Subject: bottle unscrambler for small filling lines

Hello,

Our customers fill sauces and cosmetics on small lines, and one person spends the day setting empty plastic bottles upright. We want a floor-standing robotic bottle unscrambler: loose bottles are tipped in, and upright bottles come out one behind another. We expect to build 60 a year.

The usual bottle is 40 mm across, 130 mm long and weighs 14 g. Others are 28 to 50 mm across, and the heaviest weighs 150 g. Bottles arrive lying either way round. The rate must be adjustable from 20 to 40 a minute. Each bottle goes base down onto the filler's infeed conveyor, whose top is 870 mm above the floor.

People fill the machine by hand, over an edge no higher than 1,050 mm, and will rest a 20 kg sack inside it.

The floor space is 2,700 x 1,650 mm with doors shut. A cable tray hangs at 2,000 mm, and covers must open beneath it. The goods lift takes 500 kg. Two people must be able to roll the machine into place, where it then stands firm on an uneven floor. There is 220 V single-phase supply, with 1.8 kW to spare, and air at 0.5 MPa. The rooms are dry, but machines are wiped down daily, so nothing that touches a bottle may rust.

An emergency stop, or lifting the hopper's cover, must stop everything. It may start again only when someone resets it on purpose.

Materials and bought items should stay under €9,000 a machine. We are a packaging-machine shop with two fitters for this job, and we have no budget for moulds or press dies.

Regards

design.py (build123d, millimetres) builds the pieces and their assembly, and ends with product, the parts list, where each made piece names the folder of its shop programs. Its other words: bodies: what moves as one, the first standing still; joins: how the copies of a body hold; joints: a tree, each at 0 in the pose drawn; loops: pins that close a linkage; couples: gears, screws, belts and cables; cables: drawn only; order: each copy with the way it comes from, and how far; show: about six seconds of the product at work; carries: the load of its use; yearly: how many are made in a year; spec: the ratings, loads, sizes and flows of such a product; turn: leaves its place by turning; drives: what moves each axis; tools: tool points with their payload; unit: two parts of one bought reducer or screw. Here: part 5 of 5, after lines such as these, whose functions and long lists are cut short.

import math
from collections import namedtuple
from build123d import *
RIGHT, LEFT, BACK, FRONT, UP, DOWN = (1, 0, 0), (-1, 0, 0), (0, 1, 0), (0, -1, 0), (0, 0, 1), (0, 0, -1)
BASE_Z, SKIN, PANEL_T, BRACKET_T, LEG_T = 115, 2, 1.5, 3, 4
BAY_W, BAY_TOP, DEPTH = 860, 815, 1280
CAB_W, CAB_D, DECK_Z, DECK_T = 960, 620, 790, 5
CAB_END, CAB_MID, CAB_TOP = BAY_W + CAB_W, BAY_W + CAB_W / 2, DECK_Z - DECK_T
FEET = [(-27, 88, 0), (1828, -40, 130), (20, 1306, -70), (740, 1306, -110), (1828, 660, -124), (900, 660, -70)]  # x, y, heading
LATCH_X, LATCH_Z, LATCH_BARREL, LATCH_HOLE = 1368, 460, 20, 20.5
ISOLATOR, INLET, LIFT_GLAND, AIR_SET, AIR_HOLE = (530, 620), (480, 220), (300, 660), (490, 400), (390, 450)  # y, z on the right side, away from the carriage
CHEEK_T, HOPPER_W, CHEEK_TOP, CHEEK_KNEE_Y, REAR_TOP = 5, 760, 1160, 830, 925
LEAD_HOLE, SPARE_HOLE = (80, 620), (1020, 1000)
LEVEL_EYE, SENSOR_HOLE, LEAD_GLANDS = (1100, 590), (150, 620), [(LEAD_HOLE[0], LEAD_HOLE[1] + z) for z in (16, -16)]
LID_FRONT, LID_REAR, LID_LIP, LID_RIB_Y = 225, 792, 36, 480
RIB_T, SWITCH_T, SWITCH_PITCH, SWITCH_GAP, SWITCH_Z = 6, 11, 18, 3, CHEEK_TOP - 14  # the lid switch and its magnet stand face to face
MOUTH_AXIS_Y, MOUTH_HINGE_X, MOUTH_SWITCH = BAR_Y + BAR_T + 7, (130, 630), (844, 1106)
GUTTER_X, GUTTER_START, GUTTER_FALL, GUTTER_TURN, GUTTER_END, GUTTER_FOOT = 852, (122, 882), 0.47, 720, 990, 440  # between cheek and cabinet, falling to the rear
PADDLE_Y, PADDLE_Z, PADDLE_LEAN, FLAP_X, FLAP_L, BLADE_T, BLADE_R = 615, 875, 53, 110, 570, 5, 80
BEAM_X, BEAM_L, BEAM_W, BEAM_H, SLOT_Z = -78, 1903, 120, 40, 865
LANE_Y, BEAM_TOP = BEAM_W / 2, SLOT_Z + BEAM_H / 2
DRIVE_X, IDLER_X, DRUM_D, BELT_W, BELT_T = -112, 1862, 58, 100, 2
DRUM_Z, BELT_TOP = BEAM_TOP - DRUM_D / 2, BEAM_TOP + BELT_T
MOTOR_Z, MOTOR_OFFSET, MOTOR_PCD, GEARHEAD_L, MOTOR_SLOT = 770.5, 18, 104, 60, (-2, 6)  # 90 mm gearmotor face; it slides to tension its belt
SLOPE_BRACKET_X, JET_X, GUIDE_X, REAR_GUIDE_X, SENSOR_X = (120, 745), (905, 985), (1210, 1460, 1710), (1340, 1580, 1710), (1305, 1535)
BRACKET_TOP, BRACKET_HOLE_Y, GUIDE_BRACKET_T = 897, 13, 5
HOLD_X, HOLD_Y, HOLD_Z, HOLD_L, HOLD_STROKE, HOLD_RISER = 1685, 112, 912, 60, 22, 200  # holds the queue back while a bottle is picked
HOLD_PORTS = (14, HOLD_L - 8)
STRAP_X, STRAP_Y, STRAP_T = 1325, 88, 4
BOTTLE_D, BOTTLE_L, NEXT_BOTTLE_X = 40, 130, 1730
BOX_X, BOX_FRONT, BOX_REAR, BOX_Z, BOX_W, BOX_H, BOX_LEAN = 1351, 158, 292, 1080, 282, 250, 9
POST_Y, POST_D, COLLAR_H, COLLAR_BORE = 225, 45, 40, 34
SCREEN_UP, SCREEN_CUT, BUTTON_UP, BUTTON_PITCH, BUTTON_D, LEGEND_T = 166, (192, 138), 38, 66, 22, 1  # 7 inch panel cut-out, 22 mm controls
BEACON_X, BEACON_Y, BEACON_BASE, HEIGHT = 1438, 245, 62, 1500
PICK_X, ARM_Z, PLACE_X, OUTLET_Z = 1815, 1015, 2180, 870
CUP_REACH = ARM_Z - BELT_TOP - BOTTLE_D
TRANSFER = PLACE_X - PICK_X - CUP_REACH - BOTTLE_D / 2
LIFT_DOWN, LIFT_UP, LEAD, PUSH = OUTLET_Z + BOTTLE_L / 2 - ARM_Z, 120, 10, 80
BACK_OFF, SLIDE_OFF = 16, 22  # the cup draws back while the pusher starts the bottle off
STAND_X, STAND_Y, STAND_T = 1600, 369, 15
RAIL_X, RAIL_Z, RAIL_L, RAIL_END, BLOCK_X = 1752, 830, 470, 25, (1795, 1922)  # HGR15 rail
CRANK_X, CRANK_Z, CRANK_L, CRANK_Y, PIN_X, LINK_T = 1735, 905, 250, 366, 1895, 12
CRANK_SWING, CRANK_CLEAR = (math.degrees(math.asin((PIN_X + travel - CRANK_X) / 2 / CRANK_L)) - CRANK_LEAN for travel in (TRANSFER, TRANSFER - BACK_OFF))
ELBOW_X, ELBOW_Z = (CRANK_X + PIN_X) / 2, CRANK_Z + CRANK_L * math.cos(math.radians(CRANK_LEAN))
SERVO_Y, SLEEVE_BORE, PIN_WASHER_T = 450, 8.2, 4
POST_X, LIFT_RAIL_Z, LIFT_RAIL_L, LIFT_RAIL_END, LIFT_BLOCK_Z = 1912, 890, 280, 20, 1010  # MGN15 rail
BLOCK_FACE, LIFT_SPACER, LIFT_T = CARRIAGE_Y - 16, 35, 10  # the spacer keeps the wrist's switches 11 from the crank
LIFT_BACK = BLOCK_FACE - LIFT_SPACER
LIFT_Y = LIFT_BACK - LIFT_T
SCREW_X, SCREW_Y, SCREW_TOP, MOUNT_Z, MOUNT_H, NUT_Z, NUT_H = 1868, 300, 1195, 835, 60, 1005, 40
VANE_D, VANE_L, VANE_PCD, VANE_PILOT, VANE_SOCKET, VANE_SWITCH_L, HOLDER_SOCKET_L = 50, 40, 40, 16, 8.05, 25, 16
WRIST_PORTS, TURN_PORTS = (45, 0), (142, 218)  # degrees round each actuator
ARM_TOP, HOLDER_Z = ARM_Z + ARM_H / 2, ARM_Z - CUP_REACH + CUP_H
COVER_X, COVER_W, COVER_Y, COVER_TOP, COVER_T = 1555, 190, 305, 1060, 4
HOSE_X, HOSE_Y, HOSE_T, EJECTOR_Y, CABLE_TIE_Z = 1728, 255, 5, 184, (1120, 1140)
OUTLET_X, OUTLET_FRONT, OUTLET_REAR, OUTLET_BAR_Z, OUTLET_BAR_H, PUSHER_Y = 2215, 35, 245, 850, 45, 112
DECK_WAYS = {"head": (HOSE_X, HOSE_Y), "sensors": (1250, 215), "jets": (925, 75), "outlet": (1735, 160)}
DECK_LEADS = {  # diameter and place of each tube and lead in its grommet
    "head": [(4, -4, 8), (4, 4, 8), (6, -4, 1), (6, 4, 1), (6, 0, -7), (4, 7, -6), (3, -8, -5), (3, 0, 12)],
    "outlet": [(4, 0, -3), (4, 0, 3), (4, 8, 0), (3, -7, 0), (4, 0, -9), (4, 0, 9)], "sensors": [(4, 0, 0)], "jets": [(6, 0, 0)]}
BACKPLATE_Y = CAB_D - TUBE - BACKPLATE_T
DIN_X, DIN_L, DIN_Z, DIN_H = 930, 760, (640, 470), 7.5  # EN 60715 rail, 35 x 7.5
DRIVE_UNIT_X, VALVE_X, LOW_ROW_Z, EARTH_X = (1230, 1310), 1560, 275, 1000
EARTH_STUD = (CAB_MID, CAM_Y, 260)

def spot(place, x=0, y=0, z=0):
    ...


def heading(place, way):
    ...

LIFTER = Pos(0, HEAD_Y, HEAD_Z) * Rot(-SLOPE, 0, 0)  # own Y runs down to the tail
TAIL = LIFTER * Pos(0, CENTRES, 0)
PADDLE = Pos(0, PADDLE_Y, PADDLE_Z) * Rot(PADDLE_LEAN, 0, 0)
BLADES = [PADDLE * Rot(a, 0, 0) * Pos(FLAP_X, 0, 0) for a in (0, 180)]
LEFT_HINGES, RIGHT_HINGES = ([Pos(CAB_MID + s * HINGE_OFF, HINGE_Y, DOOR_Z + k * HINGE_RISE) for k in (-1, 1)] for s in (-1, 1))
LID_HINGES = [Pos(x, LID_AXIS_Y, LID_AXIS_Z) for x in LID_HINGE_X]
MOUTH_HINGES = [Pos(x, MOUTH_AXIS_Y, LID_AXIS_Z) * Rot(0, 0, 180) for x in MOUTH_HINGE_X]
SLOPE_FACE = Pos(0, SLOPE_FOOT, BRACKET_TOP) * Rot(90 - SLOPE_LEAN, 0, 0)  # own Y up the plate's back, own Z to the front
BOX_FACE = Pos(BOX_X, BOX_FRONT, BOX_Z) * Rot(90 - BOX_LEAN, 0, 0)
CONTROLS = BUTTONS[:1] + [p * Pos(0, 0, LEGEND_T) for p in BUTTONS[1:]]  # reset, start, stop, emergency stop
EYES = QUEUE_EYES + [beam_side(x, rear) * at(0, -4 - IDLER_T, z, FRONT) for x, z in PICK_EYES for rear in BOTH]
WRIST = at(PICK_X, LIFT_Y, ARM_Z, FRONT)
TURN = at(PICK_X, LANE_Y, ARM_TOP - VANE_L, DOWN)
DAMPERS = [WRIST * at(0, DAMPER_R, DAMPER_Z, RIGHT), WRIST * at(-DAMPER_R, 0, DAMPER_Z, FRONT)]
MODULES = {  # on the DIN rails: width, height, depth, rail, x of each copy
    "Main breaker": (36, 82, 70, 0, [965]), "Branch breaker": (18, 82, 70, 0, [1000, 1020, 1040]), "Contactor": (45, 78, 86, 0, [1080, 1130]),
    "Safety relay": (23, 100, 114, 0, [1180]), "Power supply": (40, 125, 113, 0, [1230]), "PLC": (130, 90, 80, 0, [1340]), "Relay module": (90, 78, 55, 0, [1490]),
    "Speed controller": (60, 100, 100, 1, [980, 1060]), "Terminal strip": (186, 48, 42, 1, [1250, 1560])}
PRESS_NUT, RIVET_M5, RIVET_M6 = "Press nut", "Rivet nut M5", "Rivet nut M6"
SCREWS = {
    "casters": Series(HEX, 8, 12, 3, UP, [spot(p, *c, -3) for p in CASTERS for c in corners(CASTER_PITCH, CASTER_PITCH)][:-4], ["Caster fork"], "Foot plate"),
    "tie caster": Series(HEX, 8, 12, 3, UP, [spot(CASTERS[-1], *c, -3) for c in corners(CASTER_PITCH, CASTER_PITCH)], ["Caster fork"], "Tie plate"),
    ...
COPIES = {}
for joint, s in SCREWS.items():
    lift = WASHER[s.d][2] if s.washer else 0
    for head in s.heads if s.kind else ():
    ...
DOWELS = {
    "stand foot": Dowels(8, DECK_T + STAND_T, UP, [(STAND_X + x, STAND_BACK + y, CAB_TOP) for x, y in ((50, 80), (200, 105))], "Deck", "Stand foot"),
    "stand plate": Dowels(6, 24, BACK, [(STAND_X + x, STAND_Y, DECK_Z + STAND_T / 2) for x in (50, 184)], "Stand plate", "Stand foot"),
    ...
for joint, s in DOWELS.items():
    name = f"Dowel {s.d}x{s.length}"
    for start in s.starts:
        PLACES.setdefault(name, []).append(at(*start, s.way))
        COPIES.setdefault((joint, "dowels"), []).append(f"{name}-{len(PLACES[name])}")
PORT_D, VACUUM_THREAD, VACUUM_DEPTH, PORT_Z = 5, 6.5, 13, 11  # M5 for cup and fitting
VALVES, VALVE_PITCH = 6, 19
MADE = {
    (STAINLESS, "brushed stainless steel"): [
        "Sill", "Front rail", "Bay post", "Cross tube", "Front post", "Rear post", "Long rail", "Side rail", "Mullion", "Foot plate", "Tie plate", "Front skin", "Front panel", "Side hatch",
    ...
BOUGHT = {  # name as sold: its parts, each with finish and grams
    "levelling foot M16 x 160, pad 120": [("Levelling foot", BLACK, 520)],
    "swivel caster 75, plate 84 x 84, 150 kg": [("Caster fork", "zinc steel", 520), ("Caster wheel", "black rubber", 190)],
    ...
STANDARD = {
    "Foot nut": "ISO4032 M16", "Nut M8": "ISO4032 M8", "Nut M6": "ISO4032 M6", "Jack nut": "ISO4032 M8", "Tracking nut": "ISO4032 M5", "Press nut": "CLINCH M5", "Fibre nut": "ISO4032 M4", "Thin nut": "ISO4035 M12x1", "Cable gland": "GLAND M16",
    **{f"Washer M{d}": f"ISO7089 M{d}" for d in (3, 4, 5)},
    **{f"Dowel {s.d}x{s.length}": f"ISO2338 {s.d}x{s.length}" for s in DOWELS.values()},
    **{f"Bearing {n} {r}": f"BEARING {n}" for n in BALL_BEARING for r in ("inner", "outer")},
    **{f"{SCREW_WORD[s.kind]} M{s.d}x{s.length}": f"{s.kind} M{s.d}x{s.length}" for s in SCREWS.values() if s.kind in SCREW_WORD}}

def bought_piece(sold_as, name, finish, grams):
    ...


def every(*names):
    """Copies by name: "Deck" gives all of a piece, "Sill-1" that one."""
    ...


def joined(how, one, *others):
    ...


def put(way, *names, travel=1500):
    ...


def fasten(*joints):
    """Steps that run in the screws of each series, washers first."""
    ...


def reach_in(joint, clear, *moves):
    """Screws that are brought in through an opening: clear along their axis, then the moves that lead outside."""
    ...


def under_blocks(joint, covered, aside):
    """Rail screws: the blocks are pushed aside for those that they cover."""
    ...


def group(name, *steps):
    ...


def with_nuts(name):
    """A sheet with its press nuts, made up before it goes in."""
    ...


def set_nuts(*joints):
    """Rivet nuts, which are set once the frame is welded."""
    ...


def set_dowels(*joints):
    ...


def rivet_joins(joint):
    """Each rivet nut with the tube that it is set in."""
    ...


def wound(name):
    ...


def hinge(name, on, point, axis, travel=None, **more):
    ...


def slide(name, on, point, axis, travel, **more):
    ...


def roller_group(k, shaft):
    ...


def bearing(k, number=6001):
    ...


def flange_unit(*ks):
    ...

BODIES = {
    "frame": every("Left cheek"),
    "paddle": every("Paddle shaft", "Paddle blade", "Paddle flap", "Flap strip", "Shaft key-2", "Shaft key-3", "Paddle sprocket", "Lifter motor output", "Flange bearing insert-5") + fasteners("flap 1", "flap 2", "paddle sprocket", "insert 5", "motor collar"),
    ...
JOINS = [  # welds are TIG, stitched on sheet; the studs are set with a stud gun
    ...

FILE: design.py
    *[j for joint, s in SCREWS.items() if s.into in (RIVET_M5, RIVET_M6) for j in rivet_joins(joint)], *joined("glue", "Mullion", "Door pad"),
    *joined("press", "Deck", *[f"{way.capitalize()} grommet" for way in DECK_WAYS]),
    *joined("weld", "Screen post", "Post flange"), *joined("weld", "Screen box", "Box side"),
    *joined("press", "Bearing plate", "Bearing 6001 outer-1"), *joined("press", "Motor plate", "Bearing 6001 outer-2"), *joined("press", "Drive roller", "Bearing 6001 inner-1", "Bearing 6001 inner-2"),
    *joined("press", "Idler roller", "Bearing 6001 outer-3", "Bearing 6001 outer-4"), *joined("press", "Idler axle", "Bearing 6001 inner-3", "Bearing 6001 inner-4"),

    *joined("press", "Link", "Bearing 6001 outer-5", "Bearing 6001 outer-6"), *joined("press", "Wrist housing", "Bearing 6902 outer"), *joined("press", "Wrist shaft", "Bearing 6902 inner"),
    *joined("clamp", "Coupling", "Ball screw", "Lift servo shaft"),
    *[j for joint, s in DOWELS.items() for j in joined("press", s.first, *COPIES[joint, "dowels"])],
    *[j for name, (_, _, _, rail, _) in MODULES.items() for j in joined("snap", f"DIN rail-{rail + 1}", name)],
]

JOINTS = [
    hinge("paddle", "frame", spot(PADDLE, HOPPER_W / 2), RIGHT),
    hinge("lifter", "frame", spot(LIFTER, HOPPER_W / 2), RIGHT),
    hinge("lifter tail", "frame", spot(TAIL, HOPPER_W / 2), RIGHT),
    hinge("belt motor", "frame", (DRIVE_X, BEAM_W, MOTOR_Z + MOTOR_OFFSET), BACK),
    hinge("belt", "frame", (DRIVE_X, LANE_Y, DRUM_Z), BACK),
    hinge("belt idler", "frame", (IDLER_X, LANE_Y, DRUM_Z), BACK),
    hinge("crank", "frame", (CRANK_X, CRANK_Y, CRANK_Z), BACK, [0, CRANK_SWING], after={"lift": 60}),
    hinge("link", "crank", (ELBOW_X, STAND_Y, ELBOW_Z), BACK),
    slide("transfer", "frame", (POST_X, STAND_Y, RAIL_Z), RIGHT, [0, TRANSFER]),
    slide("lift", "transfer", (POST_X, LIFT_BACK, LIFT_BLOCK_Z), UP, [LIFT_DOWN, LIFT_UP]),  # over the belt the controller stops with the cup pressed on: at 0 for this bottle, at -15 for one of 25
    hinge("lift screw", "transfer", (SCREW_X, SCREW_Y, NUT_Z), UP),
    hinge("wrist", "lift", (PICK_X, LIFT_Y, ARM_Z), BACK, [-90, 0], after={"lift": 60}),
    hinge("turn", "wrist", (PICK_X, LANE_Y, HOLDER_Z), UP, [-180, 0], after={"lift": 60}),
    slide("bottle", "turn", (PICK_X, LANE_Y, BELT_TOP + BOTTLE_D / 2), Vector(0, SLIDE_OFF, -BACK_OFF).normalized(), [0, 2 * PUSH], after={"lift": LIFT_UP}, loose=True),
    slide("pusher", "frame", (PLACE_X, PUSHER_Y, OUTLET_Z + 9), FRONT, [0, PUSH]),
    slide("hold-back", "frame", (HOLD_X, HOLD_Y, HOLD_Z + 8), BACK, [0, HOLD_STROKE]),
    # The lid's weight gives 25 N m when shut. The hinges hold 33 at any angle, and three times the weight from 63 degrees on
    hinge("lid", "frame", LID_HINGES[1].position, LEFT, [0, 95], holds_by=["Lid hinge lid leaf-2", "Lid hinge fixed leaf-2"]),
    # The mouth cover's weight gives 16 N m when shut, 18 at 27 degrees, which is the most, and 7 when open. Its two hinges hold 22
    hinge("mouth cover", "frame", MOUTH_HINGES[0].position, RIGHT, [0, 95], holds_by=["Lid hinge lid leaf-4", "Lid hinge fixed leaf-4"]),
    hinge("latch", "right door", (LATCH_X, 0, LATCH_Z), FRONT, [0, 90], holds_by="hand"),
    hinge("right door", "frame", RIGHT_HINGES[0].position, UP, [0, 140], after={"latch": 90}, holds_by="hand"),
    hinge("left door", "frame", LEFT_HINGES[0].position, DOWN, [0, 140], after={"latch": 90, "right door": 90}, holds_by="hand"),
]

ORDER = [
    *[with_nuts(name) for name in sorted({s.through[-1] for s in SCREWS.values() if s.into == PRESS_NUT})],
    group("cheek", put(UP, "Left cheek"), put(RIGHT, "Liner post", *COPIES["left head bearing", "screws"])),
    group("hopper frame", put(UP, "Sill"), put(UP, "Cross tube"), put(FRONT, "Front rail-1"), put(UP, "Bay post"), put(UP, "Front rail-2"),
          put(DOWN, "Foot plate-1", "Foot plate-3", "Foot plate-4", "Tie plate"), set_nuts("right cheek", "tray", "hanger frame"), put(FRONT, "@front skin with nuts"), put(LEFT, "@cheek")),
    group("left door", put(UP, "Left door"), put(BACK, "Door tongue"), put(FRONT, "Left hinge pin half", "Left hinge door half")),
    group("right door", put(UP, "Right door"), put(FRONT, "Hinge pin half", "Hinge door half")),
    group("partition", put(UP, "Partition"), wound("Panel grommet-1"), put(LEFT, "Cable gland-3", "Cable gland-4"), put(RIGHT, "Gland nut-3", "Gland nut-4")),
    group("cabinet", put(UP, "Front post", "Rear post"), put(UP, "Long rail"), put(UP, "Side rail"), put(FRONT, "Mullion"), put(DOWN, "Foot plate-2", "Foot plate-5", "Foot plate-6"),
          set_nuts("frames", "tie", "stand leg", "partition", "side panel", "rear panel", "cabinet floor", "deck", "deck corner"), {"put": COPIES["backplate", "nuts"], "path": [(0, -100, 0), (1500, 0, 0)]}, put(FRONT, "Door pad"),
          put(FRONT, "@left door"), put(FRONT, "@right door"), put(FRONT, "Latch body", "Latch handle"), fasten("latch"), put(BACK, "Latch cam"), fasten("latch cam"), put(LEFT, "@partition"), fasten("partition")),
    roller_group(1, "Head shaft"), roller_group(2, "Tail shaft"),
    group("paddle", put(UP, "Paddle shaft"), *[[put(heading(p, UP), f"Paddle blade-{k + 1}")] for k, p in enumerate(BLADES)],
          *[[put(heading(p, FRONT), f"Paddle flap-{k + 1}"), put(heading(p, FRONT), f"Flap strip-{k + 1}"), *fasten(f"flap {k + 1}")] for k, p in enumerate(BLADES)]),
    group("bed", put(UP, "Slide bed"), put(LEFT, *every("Bed post")[:3]), put(RIGHT, *every("Bed post")[3:])),
    group("lifter", put(UP, "@liner with nuts"), put(LEFT, "@chain case with nuts"), put(RIGHT, "@bed"), fasten("bed left"), put(RIGHT, "@roller 1"), put(RIGHT, "@roller 2"), put(RIGHT, "@paddle"),
          {"put": every("Shaft key"), "path": [(0, -12, 0), (-300, 0, 0)]}, put(LEFT, "Head sprocket", "Paddle sprocket"), fasten("head sprocket", "paddle sprocket"),
          put(LEFT, "Chain shoe"), put(LEFT, "Shoe pin"), fasten("chain shoe"), wound("Lifter chain")),
    group("right cheek", put(UP, "Right cheek"), put(RIGHT, *COPIES["right bearings", "screws"]), put(RIGHT, *flange_unit(3, 4, 5)), fasten("right tail bearing"), put(RIGHT, *COPIES["right bearings", "nuts"], *COPIES["right tail bearing", "nuts"]),
          put(RIGHT, "Jack block-2"), fasten("right jack block"), put(RIGHT, "Jack nut-2"), fasten("jack 2"), put(RIGHT, "Level sensor"), put(LEFT, "Thin nut-1"),
          put(RIGHT, "Lid switch-1"), fasten("lid switch")),
    group("mouth switch", put(UP, "Switch plate"), put(RIGHT, "Lid switch-2"), fasten("mouth switch")),
    group("hopper", put(UP, "@hopper frame"), put(RIGHT, "Drip tray"), fasten("tray"), put(RIGHT, "Cheek stiffener"), fasten("stiffener"), put(LEFT, "Gearmotor plate"), put(LEFT, "Lifter motor", "Lifter motor output"), fasten("lifter motor"),
          put(RIGHT, *flange_unit(1, 2)), fasten("left tail bearing"), put(RIGHT, *COPIES["left head bearing", "nuts"], *COPIES["left tail bearing", "nuts"], travel=15), put(RIGHT, "Jack block-1"), fasten("left jack block"), put(RIGHT, "Jack nut-1"), fasten("jack 1"),
          put(RIGHT, "@lifter"), fasten("insert 1", "liner", "motor collar"), reach_in("insert 2", 12, (0, -200, 0), (-300, 0, 0)), wound("Cleated belt"), put(RIGHT, "@hopper floor with nuts"), fasten("floor left"),
          {"put": every("Chain cover"), "path": [(0, 0, 10), (100, 0, 0), (0, 0, 500)]}, fasten("chain cover"),
          put(BACK, "@rear wall with nuts"), fasten("rear wall left"), put(BACK, "Rear rim"), fasten("rear rim"), put(UP, "Top bar"), fasten("top bar left"),
          put(RIGHT, "@right cheek"), put(RIGHT, "@mouth switch"), fasten("right cheek", "rear wall right", "top bar right", "bed right", "floor right", "insert 3", "insert 4", "insert 5")),
    group("return chute", put(UP, "Return wall"), put(FRONT, "Return floor"), put(RIGHT, "Return foot"), put(DOWN, "Gutter wall"), put(LEFT, "Gutter floor")),
    group("base", put(UP, "@hopper"), put(RIGHT, "@return chute"), fasten("return wall", "gutter"), put(RIGHT, "@cabinet"), reach_in("frames", 130, (0, -600, 0)), fasten("tie"),
          put(DOWN, "Caster fork", "Caster wheel"), fasten("casters", "tie caster"), put(DOWN, *every("Foot nut")[len(FEET):]), put(DOWN, "Levelling foot"), put(UP, *every("Foot nut")[:len(FEET)], travel=80)),
    put(UP, "@base"),
    put(RIGHT, "Cabinet floor"), *fasten("cabinet floor"), put(BACK, "Earth lug", travel=300), *fasten("earth stud"),
    group("backplate", put(UP, "@backplate with nuts"), put(FRONT, "DIN rail"), fasten("DIN rails"), put(FRONT, *MODULES),
          put(FRONT, "Servo drive", "Valve bank", "Earth bar"), fasten("servo drives", "valve bank", "earth bar")),
    {"put": ["@backplate"], "path": [(0, -12, 0), (1500, 0, 0)]}, reach_in("backplate", 250, (1500, 0, 0)),
    group("side panel", put(UP, "@side panel with nuts"), put(LEFT, "Isolator body"), put(RIGHT, "Isolator knob", "Air set", "Cable gland-1", "Cable gland-2"), fasten("isolator", "air set"), put(LEFT, "Gland nut-1", "Gland nut-2"), wound("Panel grommet-2")),
    put(RIGHT, "@side panel"), *fasten("side panel"),
    group("deck", put(UP, "Deck"), set_dowels("stand foot")), put(RIGHT, "@deck"), *fasten("deck", "deck corner", "return foot"),
    *[wound(name) for name in ("Servo grommet", "Plate grommet-2", "Plate grommet-3", *[f"{way.capitalize()} grommet" for way in DECK_WAYS])],
    put(FRONT, "Front panel"), *fasten("front panel"), put(LEFT, "Side hatch"), *fasten("hatch"),
    put(UP, "Conveyor leg", "Amplifier plate", "Jet valve"), *fasten("leg deck", "amplifier plate", "jet valve"), put(UP, "Fibre amplifier"), *fasten("amplifier"),
    group("front end", put(UP, "Bearing plate"), put(BACK, *bearing(1))),
    group("rear end", put(UP, "Motor plate"), put(FRONT, *bearing(2)), put(FRONT, "Belt motor", "Belt motor shaft"), fasten("belt motor"), put(FRONT, *COPIES["belt motor", "nuts"])),
    group("idler", put(UP, "Idler roller"), put(FRONT, *bearing(3)), put(BACK, "Idler axle"), put(BACK, *bearing(4))),
    group("conveyor", put(UP, "Conveyor beam"), put(RIGHT, "Slot nut", travel=2000), put(BACK, "@rear end"), fasten("motor plate"), put(FRONT, "Drive roller"),
          put(BACK, "Idler plate-2"), fasten("rear idler plate"), put(FRONT, "@idler"), fasten("rear axle"), put(FRONT, "Flat belt"), put(FRONT, "@front end"), fasten("bearing plate"),
          put(FRONT, "Idler plate-1"), fasten("front idler plate", "front axle"), put(FRONT, "Tension block-1"), put(BACK, "Tension block-2"), fasten("front tension block", "rear tension block"), put(LEFT, "Tracking nut", travel=10), fasten("tracking"),
          put(BACK, "Roller pulley", "Motor pulley"), fasten("roller pulley", "motor pulley"), wound("Conveyor toothed belt"), put(BACK, "Belt guard"), fasten("belt guard"),
          put(BACK, "Chute"), fasten("chute")),
    put(UP, "@conveyor"), *fasten("front leg", "rear leg"), put(FRONT, "Hanger plate"), *fasten("hanger beam", "hanger frame"), put(FRONT, "Gusset"), *fasten("gusset plate", "gusset cheek"),
    put(UP, "Guide bracket"), *fasten("plate brackets", "front brackets", "rear brackets"),
    *[group(f"guide {k}", put(UP, *[f"Guide tab-{3 * k - n}" for n in range(3)]), *[put(UP, piece) for piece in rods]) for k, rods in ((1, ["Guide rod"]), (2, ["Rear guide rod", "Short guide rod", "Guide bow"]))],
    put(UP, "@guide 1"), put(UP, "@guide 2"), *fasten("guides", "guide knob"),
    put(UP, "@sloping plate with nuts"), *fasten("sloping plate"), put(heading(SLOPE_FACE, UP), "Gate"), *fasten("gate"), put(UP, "Air jet"), *fasten("jets"),
    put(UP, "Sensor post", "Eye plate"), *fasten("front posts", "rear posts", "front eye plate", "rear eye plate"),
    *[step for k, p in enumerate(EYES) for step in (put(heading(p, UP), f"Fibre head-{k + 1}", travel=15), put(heading(p, DOWN), f"Fibre nut-{k + 1}", travel=10))],
    put(UP, "Bottle stop"), *fasten("bottle stop"), put(UP, "Held bottle", "Next bottle"),
    put(UP, "Hold-back bracket"), *fasten("hold-back bracket"), {"put": every("Hold-back cylinder", "Hold-back pad"), "path": [(0, 30, 0), (0, 0, 300)]}, *fasten("hold-back"),
    group("arm", put(UP, "Wrist shaft"), put(FRONT, "Arm"), fasten("arm")),
    group("wrist", put(UP, "Wrist housing"), put(FRONT, *bearing(1, 6902)), put(FRONT, "Bearing spacer"), put(FRONT, *bearing(2, 6902)), put(FRONT, "Wrist cap"), put(FRONT, "@arm"), put(BACK, "Wrist collar"),
          *[[put(heading(p, DOWN), f"Absorber nut-{2 * k + 2}", travel=5), put(heading(p, UP), f"Shock absorber-{k + 1}"), put(heading(p, UP), f"Absorber nut-{2 * k + 1}")] for k, p in enumerate(DAMPERS)]),
    group("head", put(UP, "Turn actuator", "Turn actuator shaft"), put(UP, "Head plate"), fasten("turn actuator"), put(DOWN, "Cup holder"), fasten("cup holder"), put(DOWN, "Suction cup"), put(RIGHT, "Vacuum fitting")),
    group("lift", put(UP, "Lift plate"), set_dowels("wrist housing"), put(BACK, "Wrist actuator", "Wrist actuator shaft"), fasten("wrist actuator"), put(FRONT, "@wrist"), fasten("wrist housing", "wrist collar")),
    group("screw", put(UP, "Ball screw", "Ball nut"), put(DOWN, "Nut block"), fasten("ball nut"), put(DOWN, "Screw support", "Screw support ring"), put(DOWN, "Screw lock nut")),  # the lock nut is tightened on the bench
    group("carriage", put(UP, "Carriage"), set_dowels("lift rail", "motor mount"), put(FRONT, "Lift rail", "Lift block"), under_blocks("lift rail", 4, {"Lift block-1": (0, 0, 100)}), put(FRONT, "Buffer-3", "Buffer-4"), fasten("lift buffers"),
          put(FRONT, "Motor mount"), fasten("motor mount"), put(UP, "@screw"), fasten("screw support"), put(DOWN, "Coupling"), put(DOWN, "Lift servo", "Lift servo shaft"), fasten("lift servo")),
    group("link", put(UP, "Link"), put(BACK, *bearing(5), *bearing(6)), put(BACK, "Link cap"), fasten("link caps")),
    group("outlet", put(UP, "Outlet bar"), put(LEFT, "@outlet floor with nuts"), fasten("outlet floor"), put(UP, "Pusher cylinder", "Pusher rods"), fasten("pusher"), put(FRONT, "Pusher pad"), fasten("pusher pad"),
          put(FRONT, "Back-up sensor"), fasten("back-up sensor")),
    group("manipulator", put(UP, "Stand plate"), set_dowels("stand plate", "transfer rail"), put(BACK, "Stand foot"), fasten("stand plate"), put(BACK, "Transfer servo", "Transfer servo output"), fasten("transfer servo"),
          put(FRONT, "Transfer rail", "Transfer block"), under_blocks("transfer rail", 4, {"Transfer block-1": (250, 0, 0), "Transfer block-2": (250, 0, 0)}),
          put(FRONT, "Buffer-1", "Buffer-2"), fasten("transfer buffers"), put(FRONT, "Crank"), fasten("crank"), put(FRONT, "@carriage"), fasten("carriage"),
          put(BACK, "Crank pin", "Carriage pin"), put(BACK, "@link"), put(BACK, "Pin washer"), fasten("crank pin", "carriage pin"), put(FRONT, "Lift spacer"), put(FRONT, "@lift"), fasten("lift plate", "nut block"),
          put(UP, "@head"), fasten("head plate"), put(FRONT, "@outlet"), fasten("outlet bar")),
    put(UP, "@manipulator"), *fasten("stand foot", "stand leg"), {"put": COPIES["stand foot", "nuts"], "path": [(0, 0, -44), (0, 600, 0)]}, put(UP, "Rear panel"), *fasten("rear panel"),
    put(UP, "@stand cover with nuts"), *fasten("stand cover"), put(UP, "Hose bar"), *fasten("hose bar"), wound("Plate grommet-1"), put(UP, "Ejector"), *fasten("ejector"), {"put": every("Cable tie"), "in_place": "tied"},
    group("post", put(UP, "Post flange"), put(UP, "Screen post")), put(UP, "@post"), *fasten("post flange"), put(UP, "Post collar"), *fasten("post collar"),
    group("box", put(UP, "@screen box with nuts"), put(LEFT, "Box side-1"), put(RIGHT, "Box side-2"), put(UP, "Beacon base", "Beacon dome"), reach_in("beacon", 40, (0, 300, 0))), put(UP, "@box"), reach_in("box", 40, (0, 300, 0)),
    put(heading(BOX_FACE, UP), "Legend plate"), put(heading(BOX_FACE, UP), "Touch screen", "Screen glass", "Green button", "Red button", "Emergency stop"), *fasten("screen"), put(heading(BOX_FACE, DOWN), "Button nut", travel=55),
    put(BACK, "Box cover"), *fasten("box cover"),
    group("lid", put(UP, "Lid"), put(DOWN, "Lid rib", "Hinge rib"), fasten("lid rib"), put(DOWN, "Lid magnet-1"), fasten("lid magnet"), put(UP, *every("Lid hinge fixed leaf")[:3], *every("Lid hinge lid leaf")[:3]), fasten("lid leaves")), put(UP, "@lid"), *fasten("lid hinges"),
    group("mouth cover", put(UP, "Mouth cover"), put(DOWN, "Mouth rib"), put(DOWN, "Lid magnet-2"), fasten("mouth magnet"), put(UP, *every("Lid hinge fixed leaf")[3:], *every("Lid hinge lid leaf")[3:]), fasten("mouth leaves")),
    put(UP, "@mouth cover"), *fasten("mouth hinges"),
]


def cable(d, finish, *route, bend=0):
    """Straight runs between the corners of route, joined by bends. A body's name in route holds for the points after it."""
    body, stops = "frame", []
    for item in route:
        if isinstance(item, str):
            body = item
        else:
            stops.append((body, Vector(item)))
    runs = [b - a for (_, a), (_, b) in zip(stops, stops[1:])]
    room = [run.length * (0.9 if k in (0, len(runs) - 1) else 0.48) for k, run in enumerate(runs)]
    through = [[*stops[0], runs[0].normalized()]]
    for k, (body, corner) in enumerate(stops[1:-1]):
        before, after, r = runs[k].normalized(), runs[k + 1].normalized(), min(bend or 4 * d, room[k], room[k + 1])
        through += [[body, corner, after]] if before == after else [[body, corner - before * r, before], [body, corner + after * r, after]]
    return {"d": d, "finish": finish, "through": through + [[*stops[-1], runs[-1].normalized()]]}


def terminal(name, side, copy=0, dx=0, dy=0):
    """On top of a rail module (side 1) or under it (side -1)."""
    _, height, depth, rail, xs = MODULES[name]
    return Vector(xs[copy] + dx, BACKPLATE_Y - DIN_H - 20 + dy, DIN_Z[rail] + side * height / 2)


def jumper(d, finish, a, b, z):
    """From one terminal along the height z to another."""
    return cable(d, finish, a, (a.X, a.Y, z), (b.X, b.Y, z), b)


def riser(start, z, x, y):
    """From a terminal or port to the height z, and forward to the place under a hole in the deck."""
    return [start, (start.X, start.Y, z), (start.X, y + 60, z), (x, y, z)]


def valve_port(k, upper):
    return Vector(VALVE_X + (k - (VALVES - 1) / 2) * VALVE_PITCH, BACKPLATE_Y - 62, LOW_ROW_Z + (10 if upper else -10))


def lead(way, n):
    """Where a tube or lead passes the deck."""
    return tuple(centre + off for centre, off in zip(DECK_WAYS[way], DECK_LEADS[way][n][1:]))


def from_valve(k, upper, way, n):
    """An air tube from the valve bank to a point well below its hole in the deck."""
    port, (x, y) = valve_port(k, upper), lead(way, n)
    return [port, (port.X, y + 110 - 20 * upper, port.Z), (x, y, port.Z + 150)]


def from_plc(dx, way, n, z=722):
    return riser(terminal("PLC", 1, 0, dx), z, *lead(way, n))


def vane_port(place, turn, out):
    """On the line of an actuator's port, so far from its axis."""
    return spot(place, *tuple(Vector(BACK).rotate(Axis.Z, turn) * out)[:2], -VANE_L / 2)


def across_bay(start, gland, dy, dz):
    """From under a speed controller through a gland in the partition, and on in line with the grommets of both cheeks."""
    y, z = LEAD_HOLE[0] + dy, LEAD_HOLE[1] + dz
    return [start, (start.X, start.Y, 370), (start.X, y + 200, 370), (BAY_W + 28, y + 120, 370), (BAY_W + 28, *gland), (BAY_W - 45, *gland), (HOPPER_W + 20, y, z)], y, z


def to_bay(start, z, dy):
    """From a terminal to just before the partition's grommet."""
    y = SENSOR_HOLE[0] + dy
    return [start, (start.X, start.Y, z), (start.X, 300, z), (BAY_W + 70, y, SENSOR_HOLE[1])]


def drive_plug(k, z):
    return Vector(DRIVE_UNIT_X[k], BACKPLATE_Y - 157, LOW_ROW_Z + z)


SHEATH, TUBE_BLUE, TUBE_BLACK, LIVE, CONTROL, EARTH = "black rubber", "#2a74c8 plastic", "black plastic", "brown plastic", "#24408c plastic", "green-yellow plastic"
to_belt_motor, belt_y, belt_z = across_bay(terminal("Speed controller", -1, 0), LEAD_GLANDS[0], -5, 4)
to_lifter_motor, lifter_y, lifter_z = across_bay(terminal("Speed controller", -1, 1), LEAD_GLANDS[1], 5, -4)
box_floor, side_x = BOX_Z + 25, CAB_END + SKIN

#   220 V 16 A from the inlet gland, through isolator and main breaker, to three 6 A branch breakers, in 2.5 mm2.
#   220 V switched: through both contactors in series to terminal strip 1, branch 1 for both servo drives and branch 2 for both speed controllers.
#   24 V 5 A from the power supply on branch 3 to terminal strip 2. It feeds PLC, safety relay, screen, beacon, sensors, valves and the brake.
#   Earth: from the mains cord, by the isolator's earth terminal, to the earth bar, on to the frame's stud, and as a core of each motor's lead.
#   Air, 0.5 MPa, from the air set through its dump valve to the valve bank.
# Loads:
#   transfer servo, 2.8 A (8.4 peak), and its encoder: servo drive 1, a power and an encoder cable inside the cabinet
#   lift servo, 1.1 A (3.3 peak), and its encoder: servo drive 2, a hybrid cable through the side gland
#   lift brake, 24 V 0.3 A, held off by the relay module and a safety contact in series, then by the hybrid cable
#   belt motor 0.6 A and lifter motor 1.1 A: speed controllers 1 and 2, leads across the hopper bay; run signals from the relay module
#   jets, pusher, wrist, turn, ejector, hold-back: valves 1 to 6, PLC outputs by one multicore; end switches and vacuum switch: PLC inputs
#   fibre amplifier, level sensor, back-up sensor, start and stop buttons: PLC inputs. Screen: RS-485 and 24 V. Beacon: a PLC output, by the screen's cable
# Stop circuit:
#   emergency stop, lid switch and mouth cover's switch, in series, open both channels of the safety relay. Its four contacts drop contactor 1, contactor 2, the dump valve and the lift brake;
#   without supply each servo drive shorts its motor, which brakes it. The signal contact tells the PLC, which clears its run outputs.
#   The relay closes again only when the reset button is pressed with both contactors' mirror contacts shut; then the start button runs the machine.
# Feed:
#   the lifter stops while the beams on the posts stay dark. The two beams at the stop say that a bottle is there and which way it lies; the hold-back pins the next until it is lifted.
CABLES = [
    cable(10, SHEATH, (side_x + 90, *INLET), (1770, *INLET), (1730, ISOLATOR[0], INLET[1] + 180), (1712, ISOLATOR[0], INLET[1] + 300), (1712, *ISOLATOR), (CAB_END - 60, *ISOLATOR)),
    cable(8, SHEATH, (CAB_END - 50, ISOLATOR[0], ISOLATOR[1] + 30), (CAB_END - 50, ISOLATOR[0], 735), (1600, 480, 735), (965, 480, 735), (965, 550, 735), terminal("Main breaker", 1)),
    cable(4, EARTH, (CAB_END - 45, ISOLATOR[0], ISOLATOR[1] - 30), (CAB_END - 45, ISOLATOR[0], 172), (1700, 380, 172), (EARTH_X + 20, 380, 172), (EARTH_X + 20, BACKPLATE_Y - 4, 200), (EARTH_X + 20, BACKPLATE_Y - 4, LOW_ROW_Z - 6)),
    cable(4, EARTH, (EARTH_X, BACKPLATE_Y - 4, LOW_ROW_Z - 6), (EARTH_X, BACKPLATE_Y - 4, 172), (EARTH_X, 120, 172), (CAB_MID, EARTH_STUD[1] + 2.5, 190), Vector(EARTH_STUD) + Vector(0, 2.5, -19)),
    *[jumper(3, LIVE, terminal("Main breaker", -1, 0, 8, -8 * k), terminal("Branch breaker", -1, k, 0, -8 * k), 578) for k in range(3)],
    *[jumper(3, LIVE, terminal("Branch breaker", 1, k, 0, -10 * k), terminal("Contactor", 1, 0, 0, -10 * k), 702) for k in range(2)],
    jumper(3, LIVE, terminal("Branch breaker", 1, 2, 0, 10), terminal("Power supply", 1, 0, 0, 10), 722),
    jumper(6, LIVE, terminal("Contactor", -1, 0, -5), terminal("Contactor", -1, 1, -5), 572),
    cable(6, LIVE, terminal("Contactor", 1, 1), (1130, 550, 712), (1130, 465, 712), (1130, 465, 545), (1180, 550, 545), terminal("Terminal strip", 1, 0, -70)),
    *[jumper(4, CONTROL, terminal("Safety relay", -1, 0, 0, -20 - 10 * k), terminal("Contactor", -1, k, 12, -20 - 10 * k), 562 + 8 * k) for k in range(2)],  # coil and mirror contact
    jumper(3, CONTROL, terminal("Safety relay", 1, 0, 0, -35), terminal("PLC", 1, 0, -62, -28), 726),
    jumper(4, CONTROL, terminal("Power supply", -1, 0, 0, 10), terminal("Terminal strip", 1, 1, -70, 10), 535),
    jumper(4, CONTROL, terminal("Terminal strip", 1, 1, -50), terminal("PLC", -1, 0, -50), 550),
    jumper(4, CONTROL, terminal("Terminal strip", 1, 1, -30, -5), terminal("Safety relay", -1, 0, 0, -5), 520),
    jumper(5, CONTROL, terminal("PLC", -1, 0, 50), terminal("Relay module", -1), 570),
    *[jumper(5, LIVE, terminal("Terminal strip", -1, 0, -80 + 15 * k), terminal("Speed controller", -1, 1 - k, 18), 398 - 10 * k) for k in range(2)],
    *[cable(4, CONTROL, terminal("Relay module", -1, 0, -30 + 12 * k, -10), (1460 + 12 * k, 540, 562 - 8 * k), (1460 + 12 * k, 440, 562 - 8 * k), (x, 440, 562 - 8 * k), (x, 520, 562 - 8 * k), (x, 520, DIN_Z[1] + 50))
      for k, x in enumerate(MODULES["Speed controller"][4])],
    *[cable(6, LIVE, terminal("Terminal strip", -1, 0, x - 1250), (x, 550, LOW_ROW_Z + 78)) for x in DRIVE_UNIT_X],
    *[cable(5, CONTROL, terminal("PLC", -1, 0, 20 * k - 20, -25), (1320 + 20 * k, 525, 540), (x, 470, 480), (x, 470, LOW_ROW_Z + 78)) for k, x in enumerate(DRIVE_UNIT_X)],
    jumper(4, CONTROL, terminal("Relay module", -1, 0, 30, -10), terminal("Safety relay", -1, 0, 6, -12), 528),
    cable(4, CONTROL, terminal("Safety relay", -1, 0, 6, -38), (1186, 512, 555), (1270, 450, 500), (DRIVE_UNIT_X[1], 450, 420), (DRIVE_UNIT_X[1], 450, LOW_ROW_Z + 78)),
    cable(7, CONTROL, terminal("PLC", -1, 0, 30, -25), (1370, 525, 560), (1410, 525, 500), (1410, 525, 400), (VALVE_X, 542, 400), (VALVE_X, 542, LOW_ROW_Z + 70)),
    # servos
    *[cable(6, "#e07818 plastic" if k else SHEATH, drive_plug(0, z), (DRIVE_UNIT_X[0], 370 - 10 * k, LOW_ROW_Z + z), (CRANK_X - 4 + 8 * k, SERVO_Y, 600), (CRANK_X - 4 + 8 * k, SERVO_Y, CRANK_Z - 190))
      for k, z in enumerate((40, -10))],
    cable(8, SHEATH, drive_plug(1, -50), (DRIVE_UNIT_X[1], 330, LOW_ROW_Z - 50), (1768, 330, LOW_ROW_Z - 50), (1768, *LIFT_GLAND), (1900, *LIFT_GLAND), (1900, 250, 470),
          "transfer", (SCREW_X + 60, 200, 470), (SCREW_X, SCREW_Y - 27, 640), (SCREW_X, SCREW_Y - 27, MOUNT_Z - 105), bend=40),
    # belt motor, lifter motor, level sensor and lid switch
    cable(7, SHEATH, *to_belt_motor, (-30, belt_y, belt_z), (-28, 20, 735), (-30, 20, MOTOR_Z - 7), (DRIVE_X + 52, 20, MOTOR_Z - 7)),
    cable(7, SHEATH, *to_lifter_motor, (-45, lifter_y, lifter_z), (-49, 400, 640), (-49, 480, 700), (-49, PADDLE_Y - 34, 700)),
    cable(4, SHEATH, *to_bay(terminal("PLC", 1, 0, -55), 712, 5), (830, SENSOR_HOLE[0] + 5, SENSOR_HOLE[1]), (830, 400, GUTTER_FOOT - 25), (830, LEVEL_EYE[0], GUTTER_FOOT - 25), (830, *LEVEL_EYE), (HOPPER_W + 43, *LEVEL_EYE)),
    cable(4, "#e0b820 plastic", *to_bay(terminal("Safety relay", 1, 0, 0, -22), 702, -5), (800, SENSOR_HOLE[0] - 5, SENSOR_HOLE[1]), (810, 400, GUTTER_FOOT - 20), (810, 1000, GUTTER_FOOT - 20),
          (HOPPER_W + 5, 1060, 520), (HOPPER_W + 5, 1060, 900), (HOPPER_W + 5, 700, SWITCH_Z), (HOPPER_W + 5, LID_RIB_Y + SWITCH_PITCH, SWITCH_Z)),
    cable(4, "#e0b820 plastic", (HOPPER_W + 6, LID_RIB_Y + SWITCH_PITCH, SWITCH_Z + 6), (HOPPER_W + 6, 785, SWITCH_Z + 6), (HOPPER_W + 6, 800, MOUTH_SWITCH[1]), (HOPPER_W + 6, MOUTH_SWITCH[0] - SWITCH_PITCH, MOUTH_SWITCH[1])),  # on to the mouth cover's switch
    # screen box, through the post
    cable(7, CONTROL, *riser(terminal("PLC", 1, 0, 0), 715, BOX_X, POST_Y + 8), (BOX_X, POST_Y + 8, box_floor), (BOX_X, 262, 1170), (BOX_X, 262, 1245), spot(BOX_FACE, 0, SCREEN_UP, -32)),
    cable(4, CONTROL, spot(BOX_FACE, 60, SCREEN_UP, -32), (BEACON_X - 27, 255, 1240), (BEACON_X, BEACON_Y, 1290), (BEACON_X, BEACON_Y, BOX_Z + BOX_H)),
    *[cable(4.5, SHEATH, *riser(terminal("PLC", 1, 0, -30 + 8 * k) if k else terminal("Safety relay", 1, 0, 6, -10), 715, BOX_X - 9 + 4 * k, POST_Y - 1 - 3 * k), (BOX_X - 9 + 4 * k, POST_Y - 1 - 3 * k, box_floor - 8), spot(p, 0, 10, -85), spot(p, z=-52)) for k, p in enumerate(CONTROLS[:3])],
    cable(5, "#e0b820 plastic", *riser(terminal("Safety relay", 1), 727, BOX_X + 8, POST_Y - 3), (BOX_X + 8, POST_Y - 3, box_floor), spot(CONTROLS[3], 0, 10, -90), spot(CONTROLS[3], z=-52)),
    # fibres and their amplifier
    cable(4, SHEATH, *from_plc(-42, "sensors", 0, 708), (*lead("sensors", 0), 815), (STRAP_X, 195, 808), (STRAP_X, STRAP_Y + 77, 808)),
    *[cable(2.2, SHEATH, (STRAP_X - 12 + 8 * k, STRAP_Y + 13, 806), (STRAP_X - 12 + 8 * k, 40, 806), *[(1480, -30, 800)] * (k > 1), (x - 35, -45, 800), (x - 35, -60, 890), (x, -60, z), (x, y, z), bend=30)
      for k, (x, y, z) in enumerate(spot(p, z=10) for p in EYES[::2])],
    *[cable(2.2, SHEATH, (STRAP_X - 12 + 8 * k, STRAP_Y + 77, 816), (STRAP_X - 12 + 8 * k, 192, 820), *[(1600, 138, 812), (x - 30, 138, 812)] * (k > 1), (x, 178, 870), (x, 178, z), (x, y, z), bend=30)
      for k, (x, y, z) in enumerate(spot(p, z=10) for p in EYES[1::2])],
    # air supply, jets, hold-back and outlet
    cable(8, TUBE_BLUE, (side_x + 23, AIR_SET[0] - 60, AIR_SET[1]), (side_x + 23, AIR_HOLE[0], AIR_SET[1]), (side_x + 50, AIR_HOLE[0], AIR_HOLE[1] - 4), (1745, AIR_HOLE[0], AIR_HOLE[1] - 4), (1745, 567, LOW_ROW_Z - 15), (VALVE_X + 94, 567, LOW_ROW_Z - 15)),
    cable(4, CONTROL, terminal("Safety relay", -1, 0, 0, -45), (1180, 505, 545), (1180, 410, 545), (1740, AIR_HOLE[0], AIR_HOLE[1] + 7), (side_x + 23, AIR_HOLE[0], AIR_HOLE[1] + 7),
          (side_x + 23, AIR_SET[0] - 23, AIR_SET[1] + 100), (side_x + 23, AIR_SET[0] - 23, AIR_SET[1] + 62)),
    cable(6, TUBE_BLUE, *from_valve(0, True, "jets", 0), (*lead("jets", 0), 822), (950, 30, DECK_Z + 6), (983, 30, DECK_Z + 6)),
    *[cable(6, TUBE_BLUE, (1037, 20 + 10 * k, DECK_Z + 6), (1075 + 35 * k, 20 + 10 * k, DECK_Z + 6), (1080 + 35 * k, -22, 812), (1080 + 35 * k, -22, BRACKET_TOP + 42 + 8 * k), (x + 45, -22 + 16 * (1 - k), BRACKET_TOP + 42), (x + 16, -6, BRACKET_TOP + 42))
      for k, x in enumerate(JET_X[::-1])],
    *[cable(4, finish, *from_valve(5, k, "outlet", 4 + k), (*lead("outlet", 4 + k), 880), (HOLD_X + 58, HOLD_Y + y, HOLD_Z + 8), (HOLD_X + 26, HOLD_Y + y, HOLD_Z + 8))
      for k, (finish, y) in enumerate(zip((TUBE_BLACK, TUBE_BLUE), HOLD_PORTS))],
    *[cable(4, finish, *from_valve(1, k, "outlet", k), (*lead("outlet", k), 836), (1960, 156 + 8 * k, 800), (2125, y, OUTLET_Z + 24), (PLACE_X - 4, y, OUTLET_Z + 24), bend=35)
      for k, (finish, y) in enumerate(((TUBE_BLUE, PUSHER_Y + 10), (TUBE_BLACK, PUSHER_Y + PUSH + 36)))],
    cable(4, SHEATH, *from_plc(55, "outlet", 2), (*lead("outlet", 2), 822), (1960, 148, 790), (2200, 75, 825), (OUTLET_X + 10, OUTLET_FRONT - 6, 830), (OUTLET_X + 10, OUTLET_FRONT - 6, OUTLET_BAR_Z + 5.5), bend=24),
    cable(3, SHEATH, *from_plc(47, "outlet", 3, 716), (*lead("outlet", 3), 848), (1960, 172, 808), (2125, 190, OUTLET_Z + 30), (PLACE_X - 8, 190, OUTLET_Z + 35), (PLACE_X - 8, 190, OUTLET_Z + 17), bend=40),
    # manipulator: loops from the hose bar, each at least 130 longer than its farthest reach
    *[cable(4, finish, *from_valve(2, k, "head", k), (*lead("head", k), 1215), (1925 + 10 * k, 190, 1205), "lift", (1925 + 10 * k, 190, 1105), (1775 + 40 * k, 270, 1125),
            vane_port(WRIST * Pos(0, 0, -LIFT_T), turn, 75), vane_port(WRIST * Pos(0, 0, -LIFT_T), turn, 37), bend=45) for k, (finish, turn) in enumerate(zip((TUBE_BLACK, TUBE_BLUE), WRIST_PORTS))],
    cable(3, SHEATH, *from_plc(23, "head", 7, 698), *[(*lead("head", 7), z) for z in (*CABLE_TIE_Z, 1205)], (1915, 200, 1195), "lift", (1915, 200, 1115), (PICK_X, 275, 1135), (PICK_X, 328, 1110), (PICK_X, 328, ARM_Z + 21), bend=45),
    *[cable(6, finish, *from_valve(3, k, "head", 2 + k), (*lead("head", 2 + k), 1215), "wrist", (1905 + 10 * k, 130, 1215), (1945 + 5 * k, 100, 1110), vane_port(TURN, turn, 80) + Vector(0, 0, 40), vane_port(TURN, turn, 37), bend=70)
      for k, (finish, turn) in enumerate(zip((TUBE_BLACK, TUBE_BLUE), TURN_PORTS[::-1]))],
    cable(6, TUBE_BLUE, *from_valve(4, True, "head", 4), (*lead("head", 4), 1115), (HOSE_X, EJECTOR_Y + 25, 1115), (HOSE_X, EJECTOR_Y + 25, COVER_TOP + HOSE_T + 26)),
    cable(6, TUBE_BLUE, (HOSE_X, EJECTOR_Y, COVER_TOP + HOSE_T + 26), (HOSE_X + 10, EJECTOR_Y + 10, 1225), (1930, 130, 1215), "wrist", (2015, 70, 1075), "turn", (1935, LANE_Y, HOLDER_Z + PORT_Z), (PICK_X + 29, LANE_Y, HOLDER_Z + PORT_Z), bend=70),
    cable(4, SHEATH, *from_plc(39, "head", 5, 710), (*lead("head", 5), 1205), (1880, 150, 1195), "wrist", (1975, 75, 1075), (1910, LANE_Y, ARM_Z - 12), (PICK_X + VANE_D / 2, LANE_Y, ARM_Z - 12), bend=70),
    cable(3, SHEATH, *from_plc(31, "head", 6, 704), (*lead("head", 6), 1100), (HOSE_X - 7, EJECTOR_Y + 18, 1100), (HOSE_X - 7, EJECTOR_Y + 18, COVER_TOP + HOSE_T + 16)),
]

product = {
    "name": "Robotic bottle unscrambler",
    "yearly": 60,
    "pieces": {
        **{name: {"folder": name.lower().replace(" ", "_").replace("-", "_"), "material": material, "finish": finish} for (material, finish), names in MADE.items() for name in names},
        **{part[0]: bought_piece(sold_as, *part) for sold_as, parts in BOUGHT.items() for part in parts},
        **{name: {"bought": sold_as} for name, sold_as in STANDARD.items()}},
    "bodies": BODIES,
    "joins": JOINS,
    "joints": JOINTS,
    "loops": [{"between": ["link", "transfer"], "at": [PIN_X, STAND_Y, CRANK_Z], "axis": BACK}],
    "couples": [
        {"follows": "lifter", "drive": "paddle", "between": ["Head sprocket-1", "Paddle sprocket-1"], "belt": "Lifter chain-1"},
        {"follows": "lifter tail", "drive": "lifter", "between": ["Lifter roller-2", "Lifter roller-1"], "belt": "Cleated belt-1"},
        {"follows": "belt", "drive": "belt motor", "between": ["Roller pulley-1", "Motor pulley-1"], "belt": "Conveyor toothed belt-1"},
        {"follows": "belt idler", "drive": "belt", "between": ["Idler roller-1", "Drive roller-1"], "belt": "Flat belt-1"},
        {"follows": "lift screw", "drive": "lift", "ratio": -360 / LEAD, "between": ["Ball screw-1", "Ball nut-1"], "unit": True}],
    "drives": [
        {"joint": "paddle", "by": ["Lifter motor-1", "Lifter motor output-1"], "rated": 16, "peak": 22, "speed": 168},
        {"joint": "belt motor", "by": ["Belt motor-1", "Belt motor shaft-1"], "rated": 6, "peak": 8, "speed": 420},
        {"joint": "crank", "by": ["Transfer servo-1", "Transfer servo output-1"], "rated": 40, "peak": 80, "speed": 360},
        {"joint": "lift", "by": ["Lift servo-1", "Lift servo shaft-1"], "rated": 180, "peak": 500, "speed": 500, "brake": True},
        {"joint": "wrist", "by": ["Wrist actuator-1", "Wrist actuator shaft-1"], "rated": 1.8, "peak": 2.2, "speed": 300},
        {"joint": "turn", "by": ["Turn actuator-1", "Turn actuator shaft-1"], "rated": 1.8, "peak": 2.2, "speed": 450},
        {"joint": "pusher", "by": ["Pusher cylinder-1", "Pusher rods-1"], "rated": 78, "peak": 94, "speed": 120},  # throttled, so that the bottle stays upright
        {"joint": "hold-back", "by": ["Hold-back cylinder-1", "Hold-back pad-1"], "rated": 14, "peak": 17, "speed": 200}],
    "tools": [{"on": "Suction cup-1", "at": [PICK_X, LANE_Y, ARM_Z - CUP_REACH], "payload_kg": 0.15}],
    "cables": CABLES,
    "order": ORDER,
    "show": [{"move": {**move, "paddle": 168 * end, "belt motor": 420 * end}, "seconds": round(end - start, 1)} for start, end, move in (
        (0, 0.7, {}), (0.7, 1.4, {"lift": 70}), (1.4, 2.4, {"turn": -180, "hold-back": HOLD_STROKE}), (2.4, 3.4, {"crank": CRANK_SWING, "hold-back": 0}), (3.4, 4.2, {"wrist": -90}), (4.2, 5.1, {"lift": LIFT_DOWN}),
        (5.1, 5.3, {"pusher": 12}), (5.3, 6.2, {"pusher": 12 + SLIDE_OFF, "crank": CRANK_CLEAR, "bottle": math.hypot(SLIDE_OFF, BACK_OFF)}))],
    "carries": [{"on": ["Hopper floor-1"], "newtons": 200}],
    "spec": {"size": [2500, 1400, HEIGHT], "grams": 458000, "volts": 220, "watts": 1800,
             "flows": [{"of": "air", "bar": 0.8, "in": [PICK_X, LANE_Y, HOLDER_Z - 20], "out": [PICK_X + 27, LANE_Y, HOLDER_Z + PORT_Z], "bore": 2}]},
}
